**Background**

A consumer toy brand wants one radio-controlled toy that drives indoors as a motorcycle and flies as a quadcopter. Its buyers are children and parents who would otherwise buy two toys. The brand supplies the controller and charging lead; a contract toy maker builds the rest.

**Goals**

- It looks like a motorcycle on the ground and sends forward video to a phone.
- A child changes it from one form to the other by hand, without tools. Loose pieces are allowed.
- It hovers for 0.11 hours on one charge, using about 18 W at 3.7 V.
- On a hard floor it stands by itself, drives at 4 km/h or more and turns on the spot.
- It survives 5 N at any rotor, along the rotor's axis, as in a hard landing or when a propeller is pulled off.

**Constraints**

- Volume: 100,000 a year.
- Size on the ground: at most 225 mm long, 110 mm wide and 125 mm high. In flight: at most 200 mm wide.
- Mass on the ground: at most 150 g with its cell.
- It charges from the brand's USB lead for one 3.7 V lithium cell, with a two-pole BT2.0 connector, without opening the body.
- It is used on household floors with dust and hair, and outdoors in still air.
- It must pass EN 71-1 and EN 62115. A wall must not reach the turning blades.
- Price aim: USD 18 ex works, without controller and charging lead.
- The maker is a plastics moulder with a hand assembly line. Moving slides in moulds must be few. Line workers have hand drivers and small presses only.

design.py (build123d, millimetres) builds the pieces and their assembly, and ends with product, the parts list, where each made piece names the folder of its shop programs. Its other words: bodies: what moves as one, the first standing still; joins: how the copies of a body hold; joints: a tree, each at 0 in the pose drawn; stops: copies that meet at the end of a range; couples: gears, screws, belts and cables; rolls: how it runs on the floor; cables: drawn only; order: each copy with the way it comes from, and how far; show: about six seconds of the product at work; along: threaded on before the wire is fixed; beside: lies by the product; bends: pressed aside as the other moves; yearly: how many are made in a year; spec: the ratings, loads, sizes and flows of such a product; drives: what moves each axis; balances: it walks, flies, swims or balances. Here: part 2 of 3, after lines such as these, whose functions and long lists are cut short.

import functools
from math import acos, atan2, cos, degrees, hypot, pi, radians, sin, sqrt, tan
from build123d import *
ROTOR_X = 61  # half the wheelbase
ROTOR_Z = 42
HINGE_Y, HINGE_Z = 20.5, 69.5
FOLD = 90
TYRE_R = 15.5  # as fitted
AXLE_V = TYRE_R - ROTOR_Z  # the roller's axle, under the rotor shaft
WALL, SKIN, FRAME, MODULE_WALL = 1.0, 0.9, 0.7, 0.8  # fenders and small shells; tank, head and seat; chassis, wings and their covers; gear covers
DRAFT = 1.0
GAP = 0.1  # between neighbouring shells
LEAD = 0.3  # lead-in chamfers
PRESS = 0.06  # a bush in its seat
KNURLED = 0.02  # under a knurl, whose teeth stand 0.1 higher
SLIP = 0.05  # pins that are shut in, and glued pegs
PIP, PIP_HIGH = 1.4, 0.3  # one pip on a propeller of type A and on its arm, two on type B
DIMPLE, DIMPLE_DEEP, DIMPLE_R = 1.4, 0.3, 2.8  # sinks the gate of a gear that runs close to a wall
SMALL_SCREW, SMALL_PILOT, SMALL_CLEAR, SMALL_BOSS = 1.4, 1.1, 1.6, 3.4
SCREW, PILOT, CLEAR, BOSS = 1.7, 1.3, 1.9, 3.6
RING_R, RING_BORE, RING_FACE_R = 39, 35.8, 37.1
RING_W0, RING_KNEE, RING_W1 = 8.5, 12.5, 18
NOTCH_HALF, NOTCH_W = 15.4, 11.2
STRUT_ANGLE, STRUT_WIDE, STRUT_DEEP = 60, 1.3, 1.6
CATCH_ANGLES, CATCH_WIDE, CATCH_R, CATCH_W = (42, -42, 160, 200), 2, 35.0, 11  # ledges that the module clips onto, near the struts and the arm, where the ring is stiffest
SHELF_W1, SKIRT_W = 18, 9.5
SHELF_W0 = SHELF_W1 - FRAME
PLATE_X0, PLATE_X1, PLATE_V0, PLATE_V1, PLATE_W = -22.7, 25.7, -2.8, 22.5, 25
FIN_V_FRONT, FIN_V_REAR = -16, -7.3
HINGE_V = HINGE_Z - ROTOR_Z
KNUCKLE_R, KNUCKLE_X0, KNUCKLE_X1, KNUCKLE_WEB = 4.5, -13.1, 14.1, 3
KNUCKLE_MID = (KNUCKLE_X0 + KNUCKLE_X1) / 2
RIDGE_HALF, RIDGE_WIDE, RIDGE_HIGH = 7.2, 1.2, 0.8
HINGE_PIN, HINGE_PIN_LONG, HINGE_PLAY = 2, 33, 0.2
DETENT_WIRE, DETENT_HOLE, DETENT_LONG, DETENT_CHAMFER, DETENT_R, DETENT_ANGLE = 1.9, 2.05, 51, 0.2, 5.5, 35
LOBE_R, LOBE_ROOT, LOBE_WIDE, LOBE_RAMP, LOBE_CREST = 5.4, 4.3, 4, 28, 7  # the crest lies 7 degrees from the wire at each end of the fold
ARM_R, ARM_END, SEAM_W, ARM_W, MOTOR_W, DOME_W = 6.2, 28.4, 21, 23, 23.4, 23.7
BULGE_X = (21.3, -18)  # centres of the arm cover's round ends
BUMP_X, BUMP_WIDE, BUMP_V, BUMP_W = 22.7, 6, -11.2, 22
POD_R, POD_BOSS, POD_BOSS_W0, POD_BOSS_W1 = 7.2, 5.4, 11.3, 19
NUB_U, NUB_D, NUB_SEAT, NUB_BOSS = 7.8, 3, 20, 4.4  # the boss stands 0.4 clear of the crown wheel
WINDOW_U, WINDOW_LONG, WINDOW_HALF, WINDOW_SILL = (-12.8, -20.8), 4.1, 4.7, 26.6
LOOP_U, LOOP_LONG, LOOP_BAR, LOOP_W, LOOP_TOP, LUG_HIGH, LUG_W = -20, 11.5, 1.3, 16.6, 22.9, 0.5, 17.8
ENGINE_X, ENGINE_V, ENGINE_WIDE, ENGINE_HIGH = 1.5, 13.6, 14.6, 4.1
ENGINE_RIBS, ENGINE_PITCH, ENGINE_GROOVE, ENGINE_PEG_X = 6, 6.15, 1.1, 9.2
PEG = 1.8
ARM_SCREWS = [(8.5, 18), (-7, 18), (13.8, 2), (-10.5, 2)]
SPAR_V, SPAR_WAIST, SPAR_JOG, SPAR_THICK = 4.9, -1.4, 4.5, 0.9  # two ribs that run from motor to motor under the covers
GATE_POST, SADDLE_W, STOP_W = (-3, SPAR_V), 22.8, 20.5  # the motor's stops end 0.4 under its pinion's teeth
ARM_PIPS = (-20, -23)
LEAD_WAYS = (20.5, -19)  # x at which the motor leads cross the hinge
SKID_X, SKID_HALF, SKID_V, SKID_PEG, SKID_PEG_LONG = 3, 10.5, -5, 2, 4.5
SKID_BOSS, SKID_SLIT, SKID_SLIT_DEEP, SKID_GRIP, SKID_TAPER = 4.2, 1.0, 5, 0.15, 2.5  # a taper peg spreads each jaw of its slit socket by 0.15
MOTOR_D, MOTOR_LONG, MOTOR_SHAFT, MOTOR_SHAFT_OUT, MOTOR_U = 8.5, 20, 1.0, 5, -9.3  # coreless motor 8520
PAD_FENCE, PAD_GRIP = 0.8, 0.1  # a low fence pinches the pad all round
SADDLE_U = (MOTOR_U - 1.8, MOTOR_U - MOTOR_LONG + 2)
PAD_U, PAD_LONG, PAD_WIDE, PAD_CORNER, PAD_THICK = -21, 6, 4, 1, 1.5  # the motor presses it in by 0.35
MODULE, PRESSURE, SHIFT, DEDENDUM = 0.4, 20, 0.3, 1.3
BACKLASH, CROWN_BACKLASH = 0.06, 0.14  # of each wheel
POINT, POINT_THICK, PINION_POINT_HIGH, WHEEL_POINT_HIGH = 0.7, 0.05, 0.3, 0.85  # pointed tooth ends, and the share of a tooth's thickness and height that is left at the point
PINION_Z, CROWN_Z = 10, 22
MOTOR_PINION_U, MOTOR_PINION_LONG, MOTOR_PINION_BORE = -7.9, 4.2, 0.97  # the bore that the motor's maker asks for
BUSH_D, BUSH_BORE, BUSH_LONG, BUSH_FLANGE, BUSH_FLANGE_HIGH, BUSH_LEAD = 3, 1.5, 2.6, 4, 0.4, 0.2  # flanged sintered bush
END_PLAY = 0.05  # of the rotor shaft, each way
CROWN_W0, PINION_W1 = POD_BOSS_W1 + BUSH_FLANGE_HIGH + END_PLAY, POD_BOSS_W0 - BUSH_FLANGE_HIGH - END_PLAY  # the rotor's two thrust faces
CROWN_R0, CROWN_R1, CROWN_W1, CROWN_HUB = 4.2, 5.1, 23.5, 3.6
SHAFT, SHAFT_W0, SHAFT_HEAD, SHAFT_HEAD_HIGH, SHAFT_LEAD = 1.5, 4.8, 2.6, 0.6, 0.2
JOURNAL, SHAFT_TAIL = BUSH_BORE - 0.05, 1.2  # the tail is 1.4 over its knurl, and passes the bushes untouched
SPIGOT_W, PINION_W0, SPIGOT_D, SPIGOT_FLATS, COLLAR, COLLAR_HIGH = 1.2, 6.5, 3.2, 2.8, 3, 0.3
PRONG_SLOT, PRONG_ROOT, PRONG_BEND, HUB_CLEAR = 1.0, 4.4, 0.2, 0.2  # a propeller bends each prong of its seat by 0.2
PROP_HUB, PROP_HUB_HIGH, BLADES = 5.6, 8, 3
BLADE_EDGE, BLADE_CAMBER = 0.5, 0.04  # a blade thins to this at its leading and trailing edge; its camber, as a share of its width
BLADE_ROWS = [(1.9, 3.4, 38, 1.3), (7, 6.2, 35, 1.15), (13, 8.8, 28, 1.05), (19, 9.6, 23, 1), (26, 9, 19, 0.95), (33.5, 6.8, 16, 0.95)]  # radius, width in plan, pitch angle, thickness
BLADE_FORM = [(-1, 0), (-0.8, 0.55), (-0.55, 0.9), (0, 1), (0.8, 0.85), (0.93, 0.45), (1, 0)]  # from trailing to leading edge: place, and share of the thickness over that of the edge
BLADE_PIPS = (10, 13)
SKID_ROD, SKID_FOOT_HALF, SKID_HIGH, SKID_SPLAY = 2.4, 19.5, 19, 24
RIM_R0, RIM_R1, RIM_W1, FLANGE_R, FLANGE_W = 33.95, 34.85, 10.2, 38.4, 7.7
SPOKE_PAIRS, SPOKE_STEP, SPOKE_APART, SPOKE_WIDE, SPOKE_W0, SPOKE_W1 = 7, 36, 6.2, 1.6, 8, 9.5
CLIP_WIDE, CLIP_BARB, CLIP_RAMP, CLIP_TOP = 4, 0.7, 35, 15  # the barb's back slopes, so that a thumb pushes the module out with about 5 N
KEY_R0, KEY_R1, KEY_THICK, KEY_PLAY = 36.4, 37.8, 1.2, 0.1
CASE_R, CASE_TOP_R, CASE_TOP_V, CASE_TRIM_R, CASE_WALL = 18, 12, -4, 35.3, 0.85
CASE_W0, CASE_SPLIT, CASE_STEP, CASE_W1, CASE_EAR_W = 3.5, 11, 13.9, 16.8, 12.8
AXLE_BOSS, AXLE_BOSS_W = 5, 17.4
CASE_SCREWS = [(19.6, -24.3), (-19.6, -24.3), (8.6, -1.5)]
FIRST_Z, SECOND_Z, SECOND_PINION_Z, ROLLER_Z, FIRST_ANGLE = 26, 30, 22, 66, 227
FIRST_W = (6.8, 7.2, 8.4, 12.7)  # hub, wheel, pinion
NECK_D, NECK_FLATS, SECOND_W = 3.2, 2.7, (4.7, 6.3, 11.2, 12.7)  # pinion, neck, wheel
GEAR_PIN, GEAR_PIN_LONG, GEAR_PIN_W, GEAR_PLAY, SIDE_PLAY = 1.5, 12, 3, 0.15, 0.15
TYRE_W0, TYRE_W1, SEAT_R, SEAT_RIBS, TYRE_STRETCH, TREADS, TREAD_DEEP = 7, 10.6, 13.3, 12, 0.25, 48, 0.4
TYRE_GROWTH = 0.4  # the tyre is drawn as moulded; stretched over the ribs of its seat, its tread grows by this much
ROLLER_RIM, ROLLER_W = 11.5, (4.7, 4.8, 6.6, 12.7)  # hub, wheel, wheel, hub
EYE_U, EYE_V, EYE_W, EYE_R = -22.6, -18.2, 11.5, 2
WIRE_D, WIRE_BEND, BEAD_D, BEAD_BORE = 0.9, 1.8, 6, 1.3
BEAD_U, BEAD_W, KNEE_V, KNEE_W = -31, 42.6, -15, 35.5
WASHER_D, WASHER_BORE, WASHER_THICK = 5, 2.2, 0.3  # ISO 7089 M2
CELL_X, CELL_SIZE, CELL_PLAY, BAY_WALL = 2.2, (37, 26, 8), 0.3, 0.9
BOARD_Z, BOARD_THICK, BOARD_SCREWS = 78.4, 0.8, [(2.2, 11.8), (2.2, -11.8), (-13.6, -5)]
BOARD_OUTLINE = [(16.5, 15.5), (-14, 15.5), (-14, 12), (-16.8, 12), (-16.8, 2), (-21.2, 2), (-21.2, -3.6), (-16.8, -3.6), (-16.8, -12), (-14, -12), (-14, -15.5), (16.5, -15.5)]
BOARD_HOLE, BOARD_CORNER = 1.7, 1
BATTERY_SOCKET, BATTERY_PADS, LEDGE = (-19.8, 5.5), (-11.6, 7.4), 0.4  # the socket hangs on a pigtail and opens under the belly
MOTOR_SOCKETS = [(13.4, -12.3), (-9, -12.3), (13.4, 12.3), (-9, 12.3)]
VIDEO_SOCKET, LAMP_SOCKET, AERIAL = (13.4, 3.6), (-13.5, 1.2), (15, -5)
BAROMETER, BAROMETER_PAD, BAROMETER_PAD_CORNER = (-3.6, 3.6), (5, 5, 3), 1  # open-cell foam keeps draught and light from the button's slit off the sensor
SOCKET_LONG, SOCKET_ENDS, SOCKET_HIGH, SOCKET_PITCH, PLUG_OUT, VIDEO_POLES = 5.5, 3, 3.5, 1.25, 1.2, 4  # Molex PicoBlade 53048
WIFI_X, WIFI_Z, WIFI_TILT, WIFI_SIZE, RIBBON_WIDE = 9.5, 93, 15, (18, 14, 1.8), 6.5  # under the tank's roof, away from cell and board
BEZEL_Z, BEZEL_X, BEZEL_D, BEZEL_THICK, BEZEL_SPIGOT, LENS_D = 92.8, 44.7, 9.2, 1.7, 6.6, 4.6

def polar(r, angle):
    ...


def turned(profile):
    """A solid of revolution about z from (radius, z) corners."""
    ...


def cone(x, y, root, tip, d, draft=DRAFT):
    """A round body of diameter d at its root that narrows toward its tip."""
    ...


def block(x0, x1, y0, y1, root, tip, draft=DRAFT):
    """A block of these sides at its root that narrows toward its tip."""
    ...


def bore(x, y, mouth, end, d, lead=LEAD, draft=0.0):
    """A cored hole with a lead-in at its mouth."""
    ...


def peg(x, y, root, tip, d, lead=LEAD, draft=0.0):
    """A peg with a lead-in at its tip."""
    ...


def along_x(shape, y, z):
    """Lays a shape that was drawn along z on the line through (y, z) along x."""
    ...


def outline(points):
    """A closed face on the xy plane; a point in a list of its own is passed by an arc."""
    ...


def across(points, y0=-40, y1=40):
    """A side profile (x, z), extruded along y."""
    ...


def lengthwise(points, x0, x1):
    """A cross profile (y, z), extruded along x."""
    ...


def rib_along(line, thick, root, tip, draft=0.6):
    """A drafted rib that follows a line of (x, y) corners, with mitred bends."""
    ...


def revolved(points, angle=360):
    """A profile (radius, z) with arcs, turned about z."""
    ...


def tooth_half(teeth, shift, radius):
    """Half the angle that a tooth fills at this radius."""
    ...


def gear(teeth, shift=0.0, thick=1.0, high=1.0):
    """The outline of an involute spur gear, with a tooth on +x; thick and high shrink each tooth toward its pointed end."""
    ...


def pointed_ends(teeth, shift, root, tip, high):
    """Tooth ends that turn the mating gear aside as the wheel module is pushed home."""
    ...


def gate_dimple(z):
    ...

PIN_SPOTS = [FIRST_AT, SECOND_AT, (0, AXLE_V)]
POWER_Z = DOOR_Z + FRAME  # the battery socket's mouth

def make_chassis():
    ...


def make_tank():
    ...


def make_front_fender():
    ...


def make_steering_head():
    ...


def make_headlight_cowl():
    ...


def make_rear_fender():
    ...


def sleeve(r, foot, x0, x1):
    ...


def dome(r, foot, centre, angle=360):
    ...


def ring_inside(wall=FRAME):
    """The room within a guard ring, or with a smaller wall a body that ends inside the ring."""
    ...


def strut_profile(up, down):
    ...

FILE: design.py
def stations():
    """The front and the rear rotor of a wing, with u pointing away from the body."""
    return [Pos(ROTOR_X, 0), Pos(-ROTOR_X, 0) * Rot(0, 0, 180)]


def shelf(inset, root, tip):
    """The middle of the wing, between the rings: a drafted box with a slanted lower edge."""
    fall = atan2(FIN_V_FRONT - FIN_V_REAR, PLATE_X1 - PLATE_X0)
    slant = Pos(PLATE_X0, FIN_V_REAR) * Rot(0, 0, degrees(fall)) * block(-20, 70, inset, 60, root, tip, 0.6)
    return block(PLATE_X0 + inset, PLATE_X1 - inset, -30, PLATE_V1 - inset, root, tip, 0.6) & slant


def arm_pip(k):
    return cone(ARM_PIPS[k], 0, SHELF_W0, SHELF_W0 - PIP_HIGH, PIP, 30)


@functools.cache
def make_rotor_guard():
    """One end of a wing: ring, struts, motor trough and gear cup."""
    end, floor = ARM_END - ROTOR_X, SHELF_W1
    with BuildPart() as guard:
        add(revolved([(0, RING_W0), (RING_R, RING_W0), (RING_R - 0.15, RING_KNEE), [(RING_R - 0.6, 15.4)], (RING_FACE_R, RING_W1), (0, RING_W1)]))
        add(ring_inside(), mode=Mode.SUBTRACT)
        add(cone(0, 0, SHELF_W0, RING_W1, 2 * RING_BORE, 0), mode=Mode.SUBTRACT)
        for angle in CATCH_ANGLES:
            catch = across([(RING_R, RING_W0), (CATCH_R + CLIP_BARB + GAP, RING_W0), (CATCH_R + 0.02, CATCH_W - 0.5), (CATCH_R, CATCH_W), (RING_BORE - 0.05, CATCH_W), (RING_BORE + 0.08, RING_W1), (RING_R, RING_W1)])
            add(Rot(0, 0, angle) * (catch & block(30, 45, -CATCH_WIDE / 2, CATCH_WIDE / 2, RING_W1, RING_W0 - 1, 0.6)) & ring_inside(0.7 * FRAME))
        for angle in (STRUT_ANGLE, -STRUT_ANGLE):
            strut = across(strut_profile(0, STRUT_DEEP), -STRUT_WIDE / 2, STRUT_WIDE / 2)
            add(Rot(0, 0, angle) * strut.fillet(0.4, strut.edges().filter_by(GeomType.CIRCLE)))
            gusset = across([(RING_BORE + 0.05, RING_W1), (RING_R, RING_W1), (RING_R, RING_KNEE), (RING_BORE + 0.05, SHELF_W0 - 1)], -0.45, 0.45)
            add(Rot(0, 0, angle) * (gusset & ring_inside(0.7 * FRAME)))
        add(turned([(0, POD_BOSS_W0), (POD_BOSS / 2 - 0.3, POD_BOSS_W0), (POD_BOSS / 2, POD_BOSS_W0 + 1.6), (POD_BOSS / 2 + 0.03, 15.6), (POD_R + 0.1, SHELF_W0 + 0.2), (POD_R, SEAM_W), (0, SEAM_W)]))
        add(lengthwise([(0.3 - ARM_R, SHELF_W0), (ARM_R - 0.3, SHELF_W0), (ARM_R, SHELF_W0 + 0.3), (ARM_R - 0.07, SEAM_W), (0.07 - ARM_R, SEAM_W), (-ARM_R, SHELF_W0 + 0.3)], end, 0))
        add(block(-RING_FACE_R - 2.5, end + 1, 0.3 - ARM_R, ARM_R - 0.3, SHELF_W0, floor, 0))
        add(cone(0, 0, SEAM_W, floor, 2 * (POD_R - FRAME)), mode=Mode.SUBTRACT)
        add(block(end - 1, 0, FRAME + 0.07 - ARM_R, ARM_R - FRAME - 0.07, SEAM_W, floor), mode=Mode.SUBTRACT)
        add(cone(0, 0, floor, POD_BOSS_W1, POD_BOSS))
        add(bore(0, 0, POD_BOSS_W1, POD_BOSS_W1 - BUSH_LONG - GAP, BUSH_D - PRESS, 0.2), mode=Mode.SUBTRACT)
        add(bore(0, 0, POD_BOSS_W0, POD_BOSS_W0 + BUSH_LONG + GAP, BUSH_D - PRESS, 0.15), mode=Mode.SUBTRACT)
        add(cone(0, 0, POD_BOSS_W0, POD_BOSS_W1, SHAFT + 0.7, 0), mode=Mode.SUBTRACT)
        add(cone(NUB_U, 0, floor, SEAM_W, NUB_BOSS, 0) & cone(0, 0, floor, SEAM_W, 2 * POD_R - 0.6, 0))
        add(cone(NUB_U, 0, NUB_SEAT, SEAM_W, SMALL_BOSS, 0))
        add(cone(NUB_U, 0, 15, NUB_SEAT, 3, 0.6), mode=Mode.SUBTRACT)
        add(cone(NUB_U, 0, NUB_SEAT, SEAM_W, SMALL_CLEAR - 0.1, 0), mode=Mode.SUBTRACT)
        for u in SADDLE_U:  # motor saddles
            add(block(u - 0.45, u + 0.45, -5.6, 5.6, floor, SEAM_W, 0))
            add(block(u - 0.45, u + 0.45, -5.3, 5.3, SEAM_W, SADDLE_W, 0))
        add(along_x(cone(0, 0, MOTOR_U, MOTOR_U - MOTOR_LONG, MOTOR_D + GAP, 0), 0, MOTOR_W), mode=Mode.SUBTRACT)
        for u in (MOTOR_U + 0.6, MOTOR_U - MOTOR_LONG - 0.6):  # motor stops
            add(block(u - 0.5, u + 0.5, -2.5, 2.5, floor, STOP_W, 0.6))
        with BuildSketch(Plane.XY.offset(floor)):
            with Locations((PAD_U, 0)):
                RectangleRounded(PAD_LONG + 2 * PAD_FENCE, PAD_WIDE + 2 * PAD_FENCE, PAD_CORNER + PAD_FENCE)
                RectangleRounded(PAD_LONG - 2 * PAD_GRIP, PAD_WIDE - 2 * PAD_GRIP, PAD_CORNER - PAD_GRIP, mode=Mode.SUBTRACT)
        extrude(amount=PAD_FENCE)
        add(arm_pip(0))
        for side in (1, -1):  # lugs for the pod cover's loops
            lug = [(side * (ARM_R - 0.4), LUG_W), (side * (ARM_R + LUG_HIGH), LUG_W), (side * (ARM_R + LUG_HIGH), LUG_W + 0.6), (side * (ARM_R - 0.4), SEAM_W - 0.2)]
            add(lengthwise(lug, LOOP_U - LOOP_LONG / 2 + LOOP_BAR + 0.3, LOOP_U + LOOP_LONG / 2 - LOOP_BAR - 0.3))
            add(block(end, SADDLE_U[1], side * SPAR_V, side * (ARM_R - FRAME / 2), floor, SEAM_W, 0))  # ties the trough's wall to its spar
    return guard.part


@functools.cache
def wing_frame():
    """The right wing, without the marks in which the two wings differ."""
    with BuildPart() as wing:
        add(shelf(-0.05, SKIRT_W, SHELF_W1))
        add(shelf(FRAME, SKIRT_W, SHELF_W0).cut(*[place * cone(0, 0, RING_W0, RING_W1, 2 * RING_R + 0.1, -0.6) for place in stations()]), mode=Mode.SUBTRACT)
        add(block(PLATE_X0 - 1.2, PLATE_X0 + 0.3, 0.3 - ARM_R, ARM_R - 0.3, 11, SHELF_W1, 0))  # web under the rear arm
        for place in stations():
            add(place * ring_inside(FRAME / 2), mode=Mode.SUBTRACT)
            add(place * cone(0, 0, SHELF_W0, RING_W1, 2 * RING_BORE + 1, 0), mode=Mode.SUBTRACT)
            add(place * make_rotor_guard())
        for x in (ROTOR_X, -ROTOR_X):  # way for the roller
            add(block(x - NOTCH_HALF, x + NOTCH_HALF, -45, -28, RING_W0, NOTCH_W, 0), mode=Mode.SUBTRACT)
        slit_w = SKIRT_W + SKID_SLIT_DEEP
        for x in (SKID_X + SKID_HALF, SKID_X - SKID_HALF):  # skid sockets
            add(cone(x, SKID_V, SHELF_W0, SKIRT_W, SKID_BOSS, 0.6))
            add(block(x - 0.45, x + 0.45, SKID_V, SKID_V + 4.5, SHELF_W0, slit_w, 0.6))
            add(bore(x, SKID_V, SKIRT_W, SHELF_W0 - 0.2, SKID_PEG, draft=0.6), mode=Mode.SUBTRACT)
            add(block(x - SKID_SLIT / 2 - 0.06, x + SKID_SLIT / 2 + 0.06, SKID_V - 3, SKID_V + 3, SKIRT_W, slit_w, 0.6), mode=Mode.SUBTRACT)
        end, (front, rear) = ROTOR_X + SADDLE_U[1], BULGE_X
        waisted = [(end, -SPAR_V), (front, -SPAR_V), (front - SPAR_JOG, SPAR_WAIST), (rear + SPAR_JOG, SPAR_WAIST), (rear, -SPAR_V), (-end, -SPAR_V)]
        for line in ([(end, SPAR_V), (-end, SPAR_V)], waisted):  # spars, which carry each arm's section through its root
            add(rib_along(line, SPAR_THICK, SHELF_W1, SADDLE_W))
        add(cone(*GATE_POST, SHELF_W1, SADDLE_W, 2.2))  # the mould fills from here, under the arm cover
        for x, v in ARM_SCREWS:
            add(bore(x, v, SHELF_W1, SHELF_W0, CLEAR, 0.2), mode=Mode.SUBTRACT)
        for x in LEAD_WAYS:  # way for the motor leads
            add(block(x - 2, x + 2, PLATE_V1 - 4, PLATE_V1 + 1, SHELF_W1, SHELF_W0 - 1.6, 0), mode=Mode.SUBTRACT)
    return wing.part


def make_right_wing():
    with BuildPart() as wing:
        add(wing_frame())
        add(stations()[0] * arm_pip(1))
    return wing.part


def make_left_wing():
    with BuildPart() as wing:
        add(mirror(wing_frame(), Plane.XZ, mode=Mode.PRIVATE))
        add(stations()[1] * arm_pip(1))
    return wing.part


@functools.cache
def arm_cover_body(wall=0.0):
    foot, r = SHELF_W1 - wall, ARM_R - wall
    plate = block(PLATE_X0 + wall, PLATE_X1 - wall, PLATE_V0 + wall, PLATE_V1 - wall, foot, PLATE_W - wall)
    plate = plate.fillet(2.5 - wall, [plate.edges().group_by(Axis.Z)[-1].sort_by(Axis.Y)[0]])
    bump = block(BUMP_X - BUMP_WIDE / 2 + wall, BUMP_X + BUMP_WIDE / 2 - wall, BUMP_V + wall, -2, foot, BUMP_W - wall, 3)
    bump = bump.fillet(2 - wall, [e for e in bump.edges() if e.center().Z > foot + 0.1 and e.center().Y < -4])
    bulges = []
    for x, way in zip(BULGE_X, (1, -1)):
        bulges.append(sleeve(r, foot, x, way * (ARM_END - GAP / 2 + wall)) + Pos(x, 0) * Rot(0, 0, 90 * way) * dome(r, foot, ARM_W, 180))
    return plate.fuse(bump, *bulges).clean()


def knuckle_point(r, angle):
    """A point (v, w) about the hinge pin; the angle runs from inboard toward up."""
    return HINGE_V + r * sin(radians(angle)), HINGE_Y - r * cos(radians(angle))


def knuckle_ends(x0, x1):
    """Between two faces that are drafted both ways from the hinge pin."""
    return across([(x0 + 0.1, HINGE_Y - 8), (x1 - 0.1, HINGE_Y - 8), (x1, HINGE_Y), (x1 - 0.1, HINGE_Y + 8), (x0 + 0.1, HINGE_Y + 8), (x0, HINGE_Y)])


@functools.cache
def make_right_arm_cover():
    with BuildPart() as cover:
        add(arm_cover_body())
        neck = PLATE_V1 - FRAME
        round_end = [(neck, PLATE_W), (HINGE_V, PLATE_W), [knuckle_point(KNUCKLE_R, 90)], knuckle_point(KNUCKLE_R, -56), (neck, SHELF_W1)]
        add(lengthwise(round_end, -20, 20) & knuckle_ends(KNUCKLE_X0, KNUCKLE_X1) - block(-20, 20, 15, PLATE_V1 + 0.1, 10, SHELF_W1, 0))
        add(arm_cover_body(FRAME), mode=Mode.SUBTRACT)
        rib = [(PLATE_V1 - FRAME / 2, PLATE_W - FRAME / 2), (6, PLATE_W - FRAME / 2), (6, PLATE_W - 2), (16, SHELF_W1), (PLATE_V1 - FRAME / 2, SHELF_W1)]
        for x in (KNUCKLE_X0 + 1, KNUCKLE_MID, KNUCKLE_X1 - 1):  # ribs that carry the knuckle's webs on into the cover
            add(lengthwise(rib, -20, 20) & block(x - 0.5, x + 0.5, 0, 30, PLATE_W, SHELF_W1 - 1, 0.6))
        inner = KNUCKLE_R - 1.1
        room = lengthwise([(PLATE_V1, 14), (PLATE_V1 + 0.15, PLATE_W - 1.1), (HINGE_V, PLATE_W - 1.1), [knuckle_point(inner, 135)], knuckle_point(inner, 90), (HINGE_V + inner + 0.1, 14)], -20, 20)
        for x0, x1 in ((KNUCKLE_X0 + KNUCKLE_WEB, KNUCKLE_MID - LOBE_WIDE / 2 - 0.05), (KNUCKLE_MID + LOBE_WIDE / 2 + 0.05, KNUCKLE_X1 - KNUCKLE_WEB)):
            add(room & block(x0, x1, 15, 40, 13, 26, 0.6), mode=Mode.SUBTRACT)
            add(block(x0, x1, HINGE_V, 40, 13, HINGE_Y - 1, 0.6), mode=Mode.SUBTRACT)
        first, last = LOBE_CREST - DETENT_ANGLE, FOLD - DETENT_ANGLE - LOBE_CREST
        rise, fall = ([knuckle_point(LOBE_ROOT, crest + span), [knuckle_point((LOBE_ROOT + LOBE_R) / 2, crest + span / 2)], knuckle_point(LOBE_R, crest)] for crest, span in ((first, -LOBE_RAMP), (last, LOBE_RAMP)))
        lobe = [*rise, [knuckle_point(LOBE_R, (first + last) / 2)], *fall[::-1]]
        add(lengthwise(lobe, KNUCKLE_MID - LOBE_WIDE / 2, KNUCKLE_MID + LOBE_WIDE / 2))  # the detent wire presses on a ramp at each stop; the ramps are flat enough to lift it without dragging it along
        add(block(-RIDGE_HALF, RIDGE_HALF, HINGE_V - RIDGE_WIDE, HINGE_V + GAP / 2, PLATE_W - 0.3, PLATE_W + RIDGE_HIGH, 0))
        for x, way in ((KNUCKLE_X0, 1), (KNUCKLE_X1, -1)):
            add(block(x - way, x + way * 1.5, HINGE_V - 2.2, HINGE_V + 1.2, PLATE_W - 1.4, PLATE_W + 1, 0), mode=Mode.SUBTRACT)
            add(along_x(bore(0, 0, x, KNUCKLE_MID, HINGE_PIN + HINGE_PLAY), HINGE_V, HINGE_Y), mode=Mode.SUBTRACT)
        for x, v in ARM_SCREWS:
            add(cone(x, v, PLATE_W - FRAME, SHELF_W1, BOSS + 0.1))
            add(bore(x, v, SHELF_W1, PLATE_W - FRAME, PILOT), mode=Mode.SUBTRACT)
        for x in (ENGINE_X + ENGINE_PEG_X, ENGINE_X - ENGINE_PEG_X):
            add(cone(x, ENGINE_V, PLATE_W - FRAME, PLATE_W - 3, 3.4))
            add(bore(x, ENGINE_V, PLATE_W, PLATE_W - 3, PEG), mode=Mode.SUBTRACT)
    return cover.part


def make_left_arm_cover():
    with BuildPart() as cover:
        add(mirror(make_right_arm_cover(), Plane.XZ, mode=Mode.PRIVATE))
    return cover.part


def engine_barrel(less, x0, x1, foot=0.0):
    half = ENGINE_WIDE / 2 - less * 1.1
    return lengthwise([(half, foot), (half - 0.05, 0.6), [(0, ENGINE_HIGH - less)], (0.05 - half, 0.6), (-half, foot)], x0, x1)


ENGINE_HALF = (ENGINE_RIBS * ENGINE_PITCH - ENGINE_GROOVE) / 2


def make_engine_cover():
    with BuildPart() as engine:
        with GridLocations(ENGINE_PITCH, 0, ENGINE_RIBS, 1):
            add(engine_barrel(0, (ENGINE_GROOVE - ENGINE_PITCH) / 2, (ENGINE_PITCH - ENGINE_GROOVE) / 2))
        add(engine_barrel(0.6, 1 - ENGINE_HALF, ENGINE_HALF - 1))
        add(block(-ENGINE_HALF, ENGINE_HALF, -10, 10, 0, 6, 2), mode=Mode.INTERSECT)
        add(engine_barrel(0.6 + SKIN, -20, 20, -1) & block(1.1 - ENGINE_HALF, ENGINE_HALF - 1.1, -10, 10, -1, 6, 2), mode=Mode.SUBTRACT)
        for x in (ENGINE_PEG_X, -ENGINE_PEG_X):
            add(cone(x, 0, 0, ENGINE_HIGH - 1, 2.8, -1))
            add(peg(x, 0, 0, -3, PEG - 2 * SLIP))
    return engine.part


def pod_body(wall=0.0):
    return dome(POD_R - wall, SEAM_W - wall, DOME_W) + sleeve(ARM_R - wall, SEAM_W - wall, ARM_END + GAP / 2 - ROTOR_X - wall, -1)


def make_pod_cover():
    with BuildPart() as pod:
        add(pod_body())
        add(sleeve(ARM_R + 0.3, SEAM_W, WINDOW_U[1] - 3, WINDOW_U[0] + 3) & block(-30, 0, -WINDOW_HALF - 0.9, WINDOW_HALF + 0.9, ARM_W + 1, 35, 0))  # window frame
        add(Pos(NUB_U, 0) * revolved([(0, SEAM_W), (NUB_D / 2 + 0.05, SEAM_W), (NUB_D / 2, DOME_W + 0.3), [(1.1, DOME_W + 1.2)], (0, DOME_W + 1.5)]))
        for side in (1, -1):  # snap loops
            y0, y1 = side * (ARM_R + 0.15), side * (ARM_R + 1.3)
            for way in (1, -1):
                u = LOOP_U + way * (LOOP_LONG - LOOP_BAR) / 2
                post = lengthwise([(y0, LOOP_W), (y1, LOOP_W), (y1 - side * 0.1, LOOP_TOP - 0.8), (y0, LOOP_TOP), (y0 - side * 0.5, LOOP_TOP), (y0 - side * 0.5, SEAM_W), (y0 - side * 0.07, SEAM_W)], -30, 0)
                add(post & block(u - LOOP_BAR / 2, u + LOOP_BAR / 2, -10, 10, LOOP_W, 26, 0.6))
            add(block(LOOP_U - LOOP_LONG / 2 + 0.5, LOOP_U + LOOP_LONG / 2 - 0.5, y0, y1 - side * 0.05, LOOP_W, LUG_W - 0.02, 0))
        add(pod_body(FRAME) - cone(NUB_U, 0, SEAM_W, 30, NUB_D + 0.1), mode=Mode.SUBTRACT)
        add(block(ARM_END + GAP / 2 - ROTOR_X, MOTOR_U, -0.6, 0.6, ARM_W + ARM_R - FRAME - 0.2, ARM_W + ARM_R - FRAME / 2, 0))  # spine
        for u in (sum(WINDOW_U) / 2, SADDLE_U[1]):  # ribs that hold the motor down
            add((block(u - 0.5, u + 0.5, -5, 5, MOTOR_W + 2.4, 32, 0) & pod_body(FRAME / 2)) - along_x(cone(0, 0, 0, -32, MOTOR_D + 0.02, 0), 0, MOTOR_W))
        for u in WINDOW_U:
            with BuildSketch(Plane.XY.offset(ARM_W)):
                with Locations((u, 0)):
                    RectangleRounded(WINDOW_LONG, 2 * WINDOW_HALF, 0.6)
            extrude(amount=8, mode=Mode.SUBTRACT)
            add(block(u - WINDOW_LONG / 2 + 0.1, u + WINDOW_LONG / 2 - 0.1, -ARM_R, ARM_R, WINDOW_SILL, 32, -1), mode=Mode.SUBTRACT)  # a blunt sill
        add(bore(NUB_U, 0, SEAM_W, DOME_W + 0.8, SMALL_PILOT, 0.15), mode=Mode.SUBTRACT)
    return pod.part


# ================================================================ rotor drive
def make_motor_pinion():
    with BuildPart() as pinion:
        extrude(gear(PINION_Z, SHIFT), MOTOR_PINION_LONG, dir=(0, 0, 1))
        add(bore(0, 0, 0, MOTOR_U + MOTOR_SHAFT_OUT - MOTOR_PINION_U, MOTOR_PINION_BORE, 0.2), mode=Mode.SUBTRACT)  # blind: it is pressed on until the shaft meets the floor
    return pinion.part


CROWN_ROOT, CROWN_TIP = (MOTOR_W - END_PLAY - MODULE * (PINION_Z / 2 + SHIFT + k) for k in (1.5, -0.8))

def crown_section(radius):
    """A crown tooth across its length: the rack that the pinion rolls on at this radius, with the shaft lifted by the propeller."""
    rolling = radius * PINION_Z / CROWN_Z
    slope = tan(acos(MODULE * PINION_Z / 2 * cos(radians(PRESSURE)) / rolling))
    half = rolling * (pi / PINION_Z - tooth_half(PINION_Z, SHIFT, rolling)) - (BACKLASH + CROWN_BACKLASH) / 2
    width = lambda w: half + (MOTOR_W - END_PLAY - rolling - w) * slope
    return Wire.make_polygon([(radius, way * width(w), w) for way, w in ((1, CROWN_ROOT - 0.05), (1, CROWN_TIP), (-1, CROWN_TIP), (-1, CROWN_ROOT - 0.05))])


def make_crown_wheel():
    with BuildPart() as crown:
        add(turned([(0, CROWN_W0), (CROWN_HUB / 2, CROWN_W0), (CROWN_HUB / 2, CROWN_W0 + 0.2), (CROWN_R1 + 0.1, CROWN_W0 + 0.2), (CROWN_R1 + 0.1, CROWN_ROOT), (CROWN_HUB / 2, CROWN_ROOT), (CROWN_HUB / 2 - 0.1, CROWN_W1), (0, CROWN_W1)]))
        with PolarLocations(0, CROWN_Z):
            add(Solid.make_loft([crown_section(CROWN_R0), crown_section(CROWN_R1)], True))
        add(bore(0, 0, CROWN_W1, CROWN_W0, SHAFT - KNURLED, 0.2), mode=Mode.SUBTRACT)
    return crown.part


def shaft_profile():
    """Knurled tail, smooth journal, the crown wheel's knurled seat, and the head."""
    tail, journal, seat, head, top = SHAFT_TAIL / 2, JOURNAL / 2, SHAFT / 2, SHAFT_HEAD / 2, CROWN_W1 + SHAFT_HEAD_HIGH
    return [(0, SHAFT_W0), (tail - SHAFT_LEAD, SHAFT_W0), (tail, SHAFT_W0 + SHAFT_LEAD), (tail, PINION_W1 - 0.15), (journal, PINION_W1 + 0.2), (journal, CROWN_W0), (seat, CROWN_W0 + SHAFT_LEAD),
            (seat, CROWN_W1), (head, CROWN_W1), (head, top - SHAFT_LEAD), (head - SHAFT_LEAD, top), (0, top)]


def make_rotor_shaft():
    with BuildPart() as shaft:
        with BuildSketch(Plane.XZ):
            Polygon(*shaft_profile(), align=None)
        revolve(axis=Axis.Z)
    return shaft.part


def between_flats(levels):
    """What lies between two flats, from (half width, z) corners."""
    return lengthwise([*levels, *[(-half, z) for half, z in levels[::-1]]], -3, 3)


def make_shaft_pinion():
    full, top, flat = PINION_W0 + POINT, PINION_W1 - COLLAR_HIGH, SPIGOT_FLATS / 2
    with BuildPart() as pinion:
        extrude(Pos(0, 0, full) * gear(PINION_Z, SHIFT), top - full, dir=(0, 0, 1))
        add(pointed_ends(PINION_Z, SHIFT, full, PINION_W0, PINION_POINT_HIGH))
        add(cone(0, 0, top, PINION_W1, COLLAR, 0))  # carries the lift to the bush
        add(peg(0, 0, PINION_W0, SPIGOT_W, SPIGOT_D) & between_flats([(flat, PINION_W0), (flat, SPIGOT_W + 0.2), (flat - 0.2, SPIGOT_W)]))  # the propeller's seat, whose flats drive it
        add(block(-3, 3, -PRONG_SLOT / 2 - 0.04, PRONG_SLOT / 2 + 0.04, SPIGOT_W, PRONG_ROOT, 0.6), mode=Mode.SUBTRACT)
        add(bore(0, 0, PINION_W1, PRONG_ROOT, SHAFT_TAIL - KNURLED, 0.2), mode=Mode.SUBTRACT)
    return pinion.part


def blade_point(width, pitch, y, lift):
    """A point of a blade's section, this far above its camber line; the leading edge lies toward +y."""
    return y, PROP_HUB_HIGH / 2 + y * tan(radians(pitch)) + lift + BLADE_CAMBER * width * (1 - (2 * y / width) ** 2)


def blade_section(radius, width, pitch, thick):
    """A cambered aerofoil with a short nose and a longer taper to the trailing edge."""
    def side(way):
        point = lambda along, share: blade_point(width, pitch, along * width / 2, way * (BLADE_EDGE + share * (thick - BLADE_EDGE)) / 2)
        return [[point(*station)] if k % 2 else point(*station) for k, station in enumerate(BLADE_FORM)]

    return Plane.YZ.offset(radius) * outline(side(-1) + side(1)[::-1]).outer_wire()


SOCKET_FLOOR = PROP_HUB_HIGH + HUB_CLEAR - (PINION_W0 - SPIGOT_W)  # the prongs' tips stop the hub short of the pinion's teeth


def blade_pip(k):
    return cone(BLADE_PIPS[k], 0, PROP_HUB_HIGH / 2 + 0.2, PROP_HUB_HIGH / 2 - PIP_HIGH - 0.3, PIP, 15)


@functools.cache
def make_propeller_a():
    flat, top = (SPIGOT_FLATS + SLIP) / 2, PROP_HUB_HIGH
    flats = [(flat + LEAD, top), (flat, top - LEAD), (flat, SOCKET_FLOOR + PRONG_ROOT - SPIGOT_W), (SPIGOT_FLATS / 2 - PRONG_BEND, SOCKET_FLOOR)]
    with BuildPart() as propeller:
        with PolarLocations(0, BLADES):
            add(Solid.make_loft([blade_section(*row) for row in BLADE_ROWS]))
            add(blade_pip(0))
        add(turned([(0, 0), (PROP_HUB / 2 - 0.15, 0), (PROP_HUB / 2, PROP_HUB_HIGH / 2), (PROP_HUB / 2 - 0.15, PROP_HUB_HIGH), (0, PROP_HUB_HIGH)]))
        add(bore(0, 0, top, SOCKET_FLOOR, SPIGOT_D + SLIP) & between_flats(flats), mode=Mode.SUBTRACT)
        add(cone(0, 0, 0, SOCKET_FLOOR - WALL, 3, 2), mode=Mode.SUBTRACT)
    return propeller.part


def make_propeller_b():
    with BuildPart() as propeller:
        add(mirror(make_propeller_a(), Plane.XZ, mode=Mode.PRIVATE))
        with PolarLocations(0, BLADES):
            add(blade_pip(1))
    return propeller.part


def make_skid():
    with BuildPart() as skid:
        with BuildLine(Plane.XY.offset(SKID_ROD / 2)) as path:
            leg = [(SKID_HALF, 0), (SKID_HALF + 0.6, -6.5), (SKID_FOOT_HALF + 2.5, -SKID_HIGH)]
            FilletPolyline(*leg, *[(-x, y) for x, y in leg[::-1]], radius=2.6)
        with BuildSketch(Plane(path.wire() @ 0, z_dir=path.wire() % 0)):
            Circle(SKID_ROD / 2)
        sweep(path=path.wire())
        for side in (1, -1):  # pegs
            with Locations(Pos(side * SKID_HALF, 0, SKID_ROD / 2 + 0.5) * Rot(SKID_SPLAY - 90, 0, 0)):
                add(cone(0, 0, -0.8, 1, SKID_ROD + 0.5, 0))
                add(peg(0, 0, 1, 1 + SKID_PEG_LONG, SKID_PEG + 2 * SKID_GRIP, draft=SKID_TAPER))
    return skid.part


# ================================================================ wheel module
def case_outline(wall=0.0):
    """The gear case: a round centred a little below the rotor shaft and a larger one about the roller, joined by tangents."""
    top, low = CASE_TOP_R - wall, CASE_R - wall
    lean = degrees(acos((CASE_R - CASE_TOP_R) / (CASE_TOP_V - AXLE_V)))
    (a, b), (c, d) = polar(top, 90 - lean), polar(low, 90 - lean)
    return outline([(a, CASE_TOP_V + b), [(0, CASE_TOP_V + top)], (-a, CASE_TOP_V + b), (-c, AXLE_V + d), [(0, AXLE_V - low)], (c, AXLE_V + d)])


def case_body(wall, root, tip, draft=DRAFT):
    return Solid.make_loft([Pos(0, 0, root) * case_outline(wall).outer_wire(), Pos(0, 0, tip) * case_outline(wall + abs(tip - root) * tan(radians(draft))).outer_wire()], True)


def barb_w(r):
    """The sloping back of a clip's barb, which lies on the edge of the ring's catch."""
    return CATCH_W + (r - CATCH_R) / tan(radians(CLIP_RAMP))


@functools.cache
def wheel_insert():
    """What front and rear inserts share: rim, spokes, gear case and clips."""
    floor = CASE_W0 + CASE_WALL
    with BuildPart() as insert:
        add(turned([(RIM_R0, FLANGE_W), (FLANGE_R, FLANGE_W), (FLANGE_R, RING_W0), (RIM_R1, RING_W0), (RIM_R1 - 0.05, RIM_W1), (RIM_R0 + 0.05, RIM_W1), (RIM_R0, SPOKE_W0)]))
        spoke = lengthwise([(SPOKE_WIDE / 2, SPOKE_W0), (SPOKE_WIDE / 2 - 0.05, SPOKE_W1 - 0.7), (0.35, SPOKE_W1), (-0.35, SPOKE_W1), (0.05 - SPOKE_WIDE / 2, SPOKE_W1 - 0.7), (-SPOKE_WIDE / 2, SPOKE_W0)], 5, RIM_R0 + 0.3)
        with PolarLocations(0, SPOKE_PAIRS, 90 - SPOKE_STEP * (SPOKE_PAIRS - 1) / 2, SPOKE_STEP * SPOKE_PAIRS):
            with GridLocations(0, SPOKE_APART, 1, 2):
                add(spoke)
        add(case_body(0, SPOKE_W0, CASE_SPLIT))
        add(case_body(0, SPOKE_W0, CASE_W0))
        for u, v in CASE_SCREWS[:2]:
            add(cone(u, v, SPOKE_W0, CASE_SPLIT, 4.4))
            add(cone(u, v, SPOKE_W0, CASE_W0 + 2.5, 4.4))
        add(case_body(CASE_WALL + 0.05, CASE_SPLIT, floor), mode=Mode.SUBTRACT)
        add(block(-TYRE_R + 1.5, TYRE_R - 1.5, -50, AXLE_V - 8, CASE_SPLIT, floor), mode=Mode.SUBTRACT)  # way for the roller
        add(turned([(0, CASE_W0), (FLANGE_R - 0.08, CASE_W0), (FLANGE_R, FLANGE_W), (FLANGE_R, RING_W0), (RING_R - FRAME - 0.5, RING_W0), (RING_R - FRAME - 0.95, 20), (0, 20)]), mode=Mode.INTERSECT)
        u, v = CASE_SCREWS[2]
        add(cone(u, v, floor, CASE_SPLIT, 4))
        for (u, v), foot in zip(PIN_SPOTS, (FIRST_W[0], SECOND_W[0], ROLLER_W[0])):
            add(cone(u, v, floor, foot - SIDE_PLAY, GEAR_PIN + 2))
            add(cone(u, v, CASE_W0, GEAR_PIN_W - CASE_WALL, GEAR_PIN + 2.4, 10))
            add(bore(u, v, foot - SIDE_PLAY, GEAR_PIN_W, GEAR_PIN + SLIP, 0.15), mode=Mode.SUBTRACT)
        add(cone(0, 0, CASE_W0, floor, SPIGOT_D + 1, 0), mode=Mode.SUBTRACT)
        for u, v in CASE_SCREWS:
            add(bore(u, v, CASE_SPLIT, CASE_SPLIT - 4, SMALL_PILOT), mode=Mode.SUBTRACT)
        barb, stem = CATCH_R + CLIP_BARB, RIM_R1 - 0.02
        clip = across([(RIM_R0 + 0.05, RIM_W1 - 1), (barb, RIM_W1 - 1), (barb, barb_w(barb) + 0.3), (RIM_R1 - 0.15, CLIP_TOP), (RIM_R0 + 0.15, CLIP_TOP)])
        relief = across([(RIM_R1 - 0.12, FLANGE_W - 1), (CATCH_R + 1.2, FLANGE_W - 1), (CATCH_R + 1.1, barb_w(CATCH_R + 1.1)), (stem, barb_w(stem))])
        for angle in CATCH_ANGLES:
            with Locations(Rot(0, 0, angle)):
                add(clip & block(30, 40, -CLIP_WIDE / 2, CLIP_WIDE / 2, RIM_W1 - 1, 20, 0.6))
                add(relief & block(30, 40, -CLIP_WIDE / 2 - 0.2, CLIP_WIDE / 2 + 0.2, FLANGE_W - 1, 20, 0.6), mode=Mode.SUBTRACT)
                for side in (1, -1):  # keys each side of the ring's catch, which take the roller's pull
                    add(block(KEY_R0, KEY_R1, side * (CATCH_WIDE / 2 + KEY_PLAY), side * (CATCH_WIDE / 2 + KEY_PLAY + KEY_THICK), RING_W0, RIM_W1, 5))
    return insert.part


def make_front_right_insert():
    with BuildPart() as insert:
        add(wheel_insert())
    return insert.part


def make_front_left_insert():
    with BuildPart() as insert:
        add(mirror(wheel_insert(), Plane.XZ, mode=Mode.PRIVATE))
    return insert.part


@functools.cache
def make_rear_left_insert():
    with BuildPart() as insert:
        with BuildSketch(Plane.XY.offset(SPOKE_W0)):  # web that carries the outrigger
            Polygon((-15, EYE_V + 3.5), (-30.8, EYE_V + 3.5), (-21, -27), (-15, -27), align=None)
        extrude(amount=WALL)
        add(case_body(CASE_WALL / 2, CASE_SPLIT, CASE_W0), mode=Mode.SUBTRACT)
        add(cone(*CASE_SCREWS[1], CASE_SPLIT, CASE_W0, 3, 0), mode=Mode.SUBTRACT)
        add(wheel_insert())
        add(cone(EYE_U, EYE_V, SPOKE_W0, EYE_W, WASHER_D + 0.2))
        add(cone(EYE_U, EYE_V, SPOKE_W0, CASE_W0 + 2.5, 4.2))
        add(block(EYE_U - EYE_R - 1.9, EYE_U - EYE_R + 1.9, EYE_V + 2.7, EYE_V + 4, SPOKE_W0, EYE_W + 1.2, 0.6))  # fork that keeps the outrigger from turning
        add(block(EYE_U - EYE_R - 0.5, EYE_U - EYE_R + 0.5, EYE_V + 2, EYE_V + 5, EYE_W, EYE_W + 2, 0), mode=Mode.SUBTRACT)
        add(bore(EYE_U, EYE_V, EYE_W, EYE_W - 4.6, PILOT), mode=Mode.SUBTRACT)
    return insert.part


def make_rear_right_insert():
    with BuildPart() as insert:
        add(mirror(make_rear_left_insert(), Plane.XZ, mode=Mode.PRIVATE))
    return insert.part


def gear_cover_body(wall=0.0):
    foot = CASE_SPLIT - wall
    drum = Pos(0, AXLE_V) * revolved([(0, foot), (CASE_R - 0.2 - wall, foot), (CASE_R - 0.35 - wall, CASE_W1 - 0.6 - wall), [(CASE_R - 0.53 - wall, CASE_W1 - 0.17 - wall)], (CASE_R - 0.95 - wall, CASE_W1 - wall), (0, CASE_W1 - wall)])
    return (case_body(0.05 + wall, foot, CASE_STEP - wall) + drum) & cone(0, 0, foot, 20, 2 * (CASE_TRIM_R - wall))


@functools.cache
def make_gear_cover_b():
    with BuildPart() as cover:
        add(gear_cover_body())
        for u, v in CASE_SCREWS[:2]:
            add(cone(u, v, CASE_SPLIT, CASE_EAR_W, 4.3))
        add(cone(0, AXLE_V, CASE_W1, AXLE_BOSS_W, AXLE_BOSS, 10))
        add(gear_cover_body(MODULE_WALL), mode=Mode.SUBTRACT)
        u, v = CASE_SCREWS[2]
        add(cone(u, v, CASE_SPLIT, CASE_STEP - 0.5, 4.8, 0) & gear_cover_body(MODULE_WALL / 2))
        add(cone(u, v, CASE_EAR_W, CASE_STEP, 3, 0), mode=Mode.SUBTRACT)
        for u, v in CASE_SCREWS:
            add(cone(u, v, CASE_SPLIT, CASE_EAR_W, SMALL_CLEAR, 0), mode=Mode.SUBTRACT)
        foot, end = FIRST_W[3] + SIDE_PLAY, GEAR_PIN_W + GEAR_PIN_LONG + 2 * GAP
        for u, v in PIN_SPOTS:
            add(cone(u, v, foot, end + 0.9, GEAR_PIN + 2, 0))
            add(bore(u, v, foot, end, GEAR_PIN + SLIP, 0.2), mode=Mode.SUBTRACT)
        add(bore(0, 0, CASE_STEP, CASE_STEP - MODULE_WALL, POD_BOSS + 0.2), mode=Mode.SUBTRACT)
    return cover.part


def make_gear_cover_a():
    with BuildPart() as cover:
        add(mirror(make_gear_cover_b(), Plane.XZ, mode=Mode.PRIVATE))
    return cover.part


def make_first_gear():
    hub, wheel0, wheel1, top = FIRST_W
    with BuildPart() as wheel:
        extrude(Pos(0, 0, wheel0) * gear(FIRST_Z, -SHIFT), wheel1 - wheel0, dir=(0, 0, 1))
        add(pointed_ends(FIRST_Z, -SHIFT, wheel1, wheel1 + POINT, WHEEL_POINT_HIGH))
        extrude(Pos(0, 0, wheel1) * gear(PINION_Z, SHIFT), top - wheel1, dir=(0, 0, 1))
        add(cone(0, 0, wheel0, hub, GEAR_PIN + 3.5))
        add(bore(0, 0, hub, top, GEAR_PIN + GEAR_PLAY, 0.2), mode=Mode.SUBTRACT)
    return wheel.part


def neck_end(more=0.0):
    """The end of the second pinion's neck, whose two flats take the second gear's torque."""
    return cone(0, 0, *SECOND_W[2:], NECK_D + more, 0) & block(-3, 3, -(NECK_FLATS + more) / 2, (NECK_FLATS + more) / 2, *SECOND_W[2:], 0)


def make_second_pinion():  # its neck passes the tyre
    pinion0, pinion1, wheel0, wheel1 = SECOND_W
    with BuildPart() as pinion:
        extrude(Pos(0, 0, pinion0) * gear(SECOND_PINION_Z), pinion1 - pinion0, dir=(0, 0, 1))
        add(cone(0, 0, wheel0, pinion1, NECK_D, -0.6))
        add(neck_end())
        add(gate_dimple(pinion0), mode=Mode.SUBTRACT)
        add(bore(0, 0, pinion0, wheel1, GEAR_PIN + GEAR_PLAY, 0.2), mode=Mode.SUBTRACT)
    return pinion.part


def make_second_gear():
    wheel0, wheel1 = SECOND_W[2:]
    with BuildPart() as wheel:
        extrude(Pos(0, 0, wheel0) * gear(SECOND_Z, -SHIFT), wheel1 - wheel0, dir=(0, 0, 1))
        add(neck_end(SLIP), mode=Mode.SUBTRACT)
    return wheel.part


def make_roller():
    hub0, wheel0, wheel1, hub1 = ROLLER_W
    with BuildPart() as roller:
        extrude(Pos(0, 0, wheel0) * gear(ROLLER_Z), wheel1 - wheel0, dir=(0, 0, 1))
        add(turned([(SEAT_R + 0.5, wheel1), (SEAT_R + 0.5, TYRE_W0), (SEAT_R + 0.04, TYRE_W0), (SEAT_R, TYRE_W1 - LEAD), (SEAT_R - 0.2, TYRE_W1), (SEAT_R - 0.85, TYRE_W1), (SEAT_R - 0.9, wheel1 + 1.2), (ROLLER_RIM, wheel1 + 0.3), (ROLLER_RIM, wheel1)]))
        with PolarLocations(SEAT_R - 0.15, SEAT_RIBS):  # ribs that bite into the tyre
            add(peg(0, 0, TYRE_W0, TYRE_W1 - 0.4, 0.7, 0.2, 0.6))
        add(cone(0, 0, wheel0, hub0, GEAR_PIN + 2.4))
        add(cone(0, 0, wheel1, hub1, GEAR_PIN + 2.4))
        with BuildSketch(Plane.XY.offset(wheel0)):
            Circle(ROLLER_RIM)
            Circle(DIMPLE_R + DIMPLE / 2 + 0.3, mode=Mode.SUBTRACT)
            with PolarLocations(7, 6):
                Rectangle(10, 1.4, mode=Mode.SUBTRACT)
        extrude(amount=wheel1 - wheel0, mode=Mode.SUBTRACT)
        add(gate_dimple(wheel0), mode=Mode.SUBTRACT)
        add(bore(0, 0, hub0, hub1, GEAR_PIN + GEAR_PLAY, 0.2), mode=Mode.SUBTRACT)
    return roller.part


def make_tyre():
    with BuildPart() as tyre:
        hole, tread = SEAT_R - TYRE_STRETCH, TYRE_R - TYRE_GROWTH
        add(turned([(hole, TYRE_W0), (tread - 0.5, TYRE_W0), (tread, TYRE_W0 + 0.6), (tread, TYRE_W1 - 0.6), (tread - 0.5, TYRE_W1), (hole, TYRE_W1)]))
        with BuildSketch(Plane.XY.offset(TYRE_W0)):
            with PolarLocations(tread + 0.55 - TREAD_DEEP, TREADS, 180 / TREADS):
                Circle(0.55)
        extrude(amount=TYRE_W1 - TYRE_W0, mode=Mode.SUBTRACT)
    return tyre.part


def outrigger_corners(hand):
    """The corners of the wire, from the eye under the screw to the loop round the bead; the last two are bent once the bead is on."""
    w, axis, half = EYE_W + WIRE_D / 2, BEAD_D / 2 - ROTOR_Z, BEAD_D / 2 + WIRE_BEND
    eye = [(EYE_U + EYE_R, EYE_V + 2, w), (EYE_U + EYE_R, EYE_V - EYE_R, w), (EYE_U - EYE_R, EYE_V - EYE_R, w), (EYE_U - EYE_R, EYE_V + 6.6, w)]
    loop = [(KNEE_V, KNEE_W), (axis + 4.4, BEAD_W + half), (axis, BEAD_W + half), (axis, BEAD_W - half), (axis + 4.2, BEAD_W - half), (axis + 7.8, BEAD_W + 0.6)]
    return [Vector(u, hand * v, w) for u, v, w in eye + [(BEAD_U, v, w) for v, w in loop]]


def bent(corners, radius):
    """A wire's centre line: straights joined by bends of one radius."""
    edges, start = [], corners[0]
    for a, b, c in zip(corners, corners[1:], corners[2:]):
        into, out = (b - a).normalized(), (c - b).normalized()
        reach = radius * tan(radians(into.get_angle(out)) / 2)
        edges += [Edge.make_line(start, b - into * reach), Edge.make_tangent_arc(b - into * reach, into, b + out * reach)]
        start = b + out * reach
    return Wire([*edges, Edge.make_line(start, corners[-1])])


def make_outrigger(corners):
    with BuildPart() as outrigger:
        path = bent(corners, WIRE_BEND)
        with BuildSketch(Plane(path @ 0, z_dir=path % 0)):
            Circle(WIRE_D / 2)
        sweep(path=path)
    return outrigger.part


def make_right_outrigger():
    return make_outrigger(outrigger_corners(-1))


def make_left_outrigger():
    return make_outrigger(outrigger_corners(1))


def make_hinge_pin():  # knurled at its foot
    with BuildPart() as pin:
        Cylinder(HINGE_PIN / 2, HINGE_PIN_LONG, align=(Align.CENTER, Align.CENTER, Align.MIN))
        chamfer(pin.edges().filter_by(GeomType.CIRCLE), LEAD)
    return pin.part


def make_detent_wire():
    with BuildPart() as wire:
        Cylinder(DETENT_WIRE / 2, DETENT_LONG)
        chamfer(wire.edges().filter_by(GeomType.CIRCLE), DETENT_CHAMFER)
    return wire.part


def make_motor_pad():
    with BuildPart() as pad:
        with BuildSketch():
            RectangleRounded(PAD_LONG, PAD_WIDE, PAD_CORNER)
        extrude(amount=PAD_THICK)
    return pad.part


def make_barometer_pad():
    with BuildPart() as pad:
        with BuildSketch():
            RectangleRounded(*BAROMETER_PAD[:2], BAROMETER_PAD_CORNER)
        extrude(amount=BAROMETER_PAD[2])
    return pad.part


def make_flight_board():
    with BuildPart() as board:
        with BuildSketch() as shape:
            Polygon(*BOARD_OUTLINE, align=None)
            fillet(shape.vertices(), BOARD_CORNER)
            with Locations(*BOARD_SCREWS):
                Circle(BOARD_HOLE / 2, mode=Mode.SUBTRACT)
        extrude(amount=BOARD_THICK)
    return board.part


# ================================================================ bought parts
def make_screw(d, long):
    """A pan-head screw for plastics."""
    head, high = round(1.9 * d, 1), 0.83 * d
    with BuildPart() as screw:
        add(revolved([(0, -long), (0.15, -long), (d / 2, 0.8 * d - long), (d / 2, 0), (head / 2, 0), (head / 2, 0.55 * high), [(0.46 * head, 0.82 * high)], (0.35 * head, high), (0, high)]))
        with BuildSketch(Plane.XY.offset(high)):
            Rectangle(0.55 * head, 0.13 * head)
            Rectangle(0.13 * head, 0.55 * head)
        extrude(amount=-0.6 * high, mode=Mode.SUBTRACT)
    return screw.part


def make_pin(d, long):
    """A dowel pin, ISO 2338."""
    with BuildPart() as pin:
        Cylinder(d / 2, long, align=(Align.CENTER, Align.CENTER, Align.MIN))
        chamfer(pin.edges().filter_by(GeomType.CIRCLE), d / 10)
    return pin.part


def make_bush():
    with BuildPart() as bush:
        add(peg(0, 0, 0, BUSH_LONG, BUSH_D, BUSH_LEAD))
        add(cone(0, 0, 0, -BUSH_FLANGE_HIGH, BUSH_FLANGE, 0))
        add(bore(0, 0, -BUSH_FLANGE_HIGH, BUSH_LONG, BUSH_BORE, 0.1), mode=Mode.SUBTRACT)
    return bush.part


def make_washer():
    with BuildPart() as washer:
        with BuildSketch():
            Circle(WASHER_D / 2)
            Circle(WASHER_BORE / 2, mode=Mode.SUBTRACT)
        extrude(amount=WASHER_THICK)
    return washer.part


def make_bead():
    with BuildPart() as bead:
        Sphere(BEAD_D / 2)
        Cylinder(BEAD_BORE / 2, BEAD_D + 1, mode=Mode.SUBTRACT)
    return bead.part


def make_motor_can():
    with BuildPart() as can:
        Cylinder(MOTOR_D / 2, MOTOR_LONG, align=(Align.CENTER, Align.CENTER, Align.MAX))
        fillet(can.edges().group_by(Axis.Z)[-1], 0.4)
        add(cone(0, 0, 0, 0.5, 3, 0))
        add(cone(0, 0, -MOTOR_LONG, 0.4 - MOTOR_LONG, MOTOR_D - 1, 0), mode=Mode.SUBTRACT)
        add(cone(0, 0, 0.5, 2 - MOTOR_LONG, MOTOR_SHAFT + 0.06, 0), mode=Mode.SUBTRACT)
    return can.part


def make_motor_shaft():
    with BuildPart() as shaft:
        add(peg(0, 0, 2.1 - MOTOR_LONG, MOTOR_SHAFT_OUT, MOTOR_SHAFT, 0.1))
    return shaft.part


def make_cell():
    with BuildPart() as cell:
        Box(*CELL_SIZE, align=(Align.CENTER, Align.CENTER, Align.MAX))
        fillet(cell.edges().filter_by(Axis.X), 1.5)
    return cell.part


def make_camera():
    with BuildPart() as camera:
        add(peg(0, 0, -2, 0.4, LENS_D, 0.2))
        add(block(-3.2, 3.2, -3.2, 3.2, -5.2, -2, 0))
        add(block(-3.6, 3.6, -3.8, 3.8, -6.2, -5.2, 0))
    return camera.part


def make_wifi_module():
    with BuildPart() as module:
        Box(*WIFI_SIZE[:2], 0.8, align=(Align.CENTER, Align.CENTER, Align.MIN))
        add(block(-7, 3, -5, 5, 0.8, WIFI_SIZE[2], 0))
        add(block(5, WIFI_SIZE[0] / 2, -RIBBON_WIDE / 2 - 1, RIBBON_WIDE / 2 + 1, 0.8, WIFI_SIZE[2] + 0.2, 0))  # latching socket for the camera's ribbon
        add(block(6.5, WIFI_SIZE[0] / 2, -RIBBON_WIDE / 2, RIBBON_WIDE / 2, WIFI_SIZE[2] - 0.6, WIFI_SIZE[2] - 0.2, 0), mode=Mode.SUBTRACT)
    return module.part


def make_lamp():
    with BuildPart() as lamp:
        add(revolved([(0, 0), (1.9, 0), (1.9, 1), (1.5, 1), (1.5, 3.7), [(1.06, 4.76)], (0, 5.2)]))
        add(block(-0.25, 0.25, -1.5, 1.5, -4, 0, 0))
    return lamp.part


def plug_body(wide, high, z0, z1, more=0.0):
    """A plug's section with its key."""
    return block(-high / 2 - more, high / 2 + more, -wide / 2 - more, wide / 2 + more, z0, z1, 0) + block(0, high / 2 + 0.3 + more, -0.4 - more, 0.4 + more, z0, z1, 0)


def make_socket(high, wide, long):
    with BuildPart() as socket:
        Box(high, wide, long, align=(Align.CENTER, Align.CENTER, Align.MAX))
        add(plug_body(wide - 1, high - 1.2, -3, 0), mode=Mode.SUBTRACT)
    return socket.part


def make_plug(high, wide, grip, out):
    with BuildPart() as plug:
        add(plug_body(wide - 1, high - 1.2, -3, 0, 0.01))
        add(block(0.6 - high / 2, high / 2 - 0.3, -grip / 2, grip / 2, 0, out, 0))
    return plug.part


# ================================================================ places
CORNERS = {"front right": (1, -1), "rear right": (-1, -1), "front left": (1, 1), "rear left": (-1, 1)}
ROTORS = [Location(Plane((x * ROTOR_X, 0, ROTOR_Z), x_dir=(x, 0, 0), z_dir=(0, y, 0))) for x, y in CORNERS.values()]
HANDS = [-x * y for x, y in CORNERS.values()]  # 1: a module of type B, -1: its mirror image, type A
WINGS = [Location(Plane((0, 0, ROTOR_Z), x_dir=(1, 0, 0), z_dir=(0, y, 0))) for y in (-1, 1)]
REAR = [(ROTORS[k], HANDS[k]) for k in (1, 3)]
UPSIDE_DOWN, FORWARD = Rot(180, 0, 0), Rot(0, 90, 0)
SPARE_PROPELLERS, SPARE_SKIDS = [(2, 96), (-18, 131), (-38, 96), (-58, 131)], [(-62, 184), (-18, 184)]  # they take the wheel modules' place in flight, and lie beside the toy meanwhile


BOARD_TOP = BOARD_Z + BOARD_THICK
SOCKET_WAYS = [(spot, 1 if spot[0] > 0 else -1) for spot in (*MOTOR_SOCKETS, LAMP_SOCKET, VIDEO_SOCKET)]
*SOCKETS, VIDEO = [Location(Plane((x + way * SOCKET_LONG / 2, y, BOARD_TOP + SOCKET_HIGH / 2), x_dir=(0, 0, 1), z_dir=(way, 0, 0))) for (x, y), way in SOCKET_WAYS]
LEAD_WIDE, VIDEO_WIDE = (SOCKET_ENDS + (poles - 1) * SOCKET_PITCH for poles in (2, VIDEO_POLES))
POWER = Pos(*BATTERY_SOCKET, POWER_Z) * UPSIDE_DOWN


def at_rotors(u, v, w, turn=0):
    return [place * Pos(u, hand * v, w) * Rot(0, 0, hand * turn) for place, hand in zip(ROTORS, HANDS)]


def at_wings(x, v, w):
    return [place * Pos(x, hand * v, w) for place, hand in zip(WINGS, (1, -1))]


if __name__ == "__main__":
    short_screw, module_screw, cowl_screw = (make_screw(SMALL_SCREW, long) for long in (4, 5, 6))
    mid_screw, long_screw = make_screw(SCREW, 5), make_screw(SCREW, 6)
    cover_a, cover_b = make_gear_cover_a(), make_gear_cover_b()
    engine, pod, pad, can, motor_shaft, motor_pinion = make_engine_cover(), make_pod_cover(), make_motor_pad(), make_motor_can(), make_motor_shaft(), make_motor_pinion()
    crown, shaft, bush, pinion, first, second, roller, tyre = make_crown_wheel(), make_rotor_shaft(), make_bush(), make_shaft_pinion(), make_first_gear(), make_second_gear(), make_roller(), make_tyre()
    second_pinion, hinge_pin, gear_pin, detent = make_second_pinion(), make_hinge_pin(), make_pin(GEAR_PIN, GEAR_PIN_LONG), make_detent_wire()
    washer, bead, skid, propeller_a, propeller_b = make_washer(), make_bead(), make_skid(), make_propeller_a(), make_propeller_b()
    socket, plug = make_socket(SOCKET_HIGH, LEAD_WIDE, SOCKET_LONG), make_plug(SOCKET_HIGH, LEAD_WIDE, LEAD_WIDE, PLUG_OUT)
    assembly = Compound(children=[
        Location() * make_chassis(),  # Chassis-1
        Location() * make_tank(),  # Tank-1
        Location() * make_front_fender(),  # Front fender-1
        Location() * make_rear_fender(),  # Rear fender-1
        Location() * make_steering_head(),  # Steering head-1
        Location() * make_headlight_cowl(),  # Headlight cowl-1
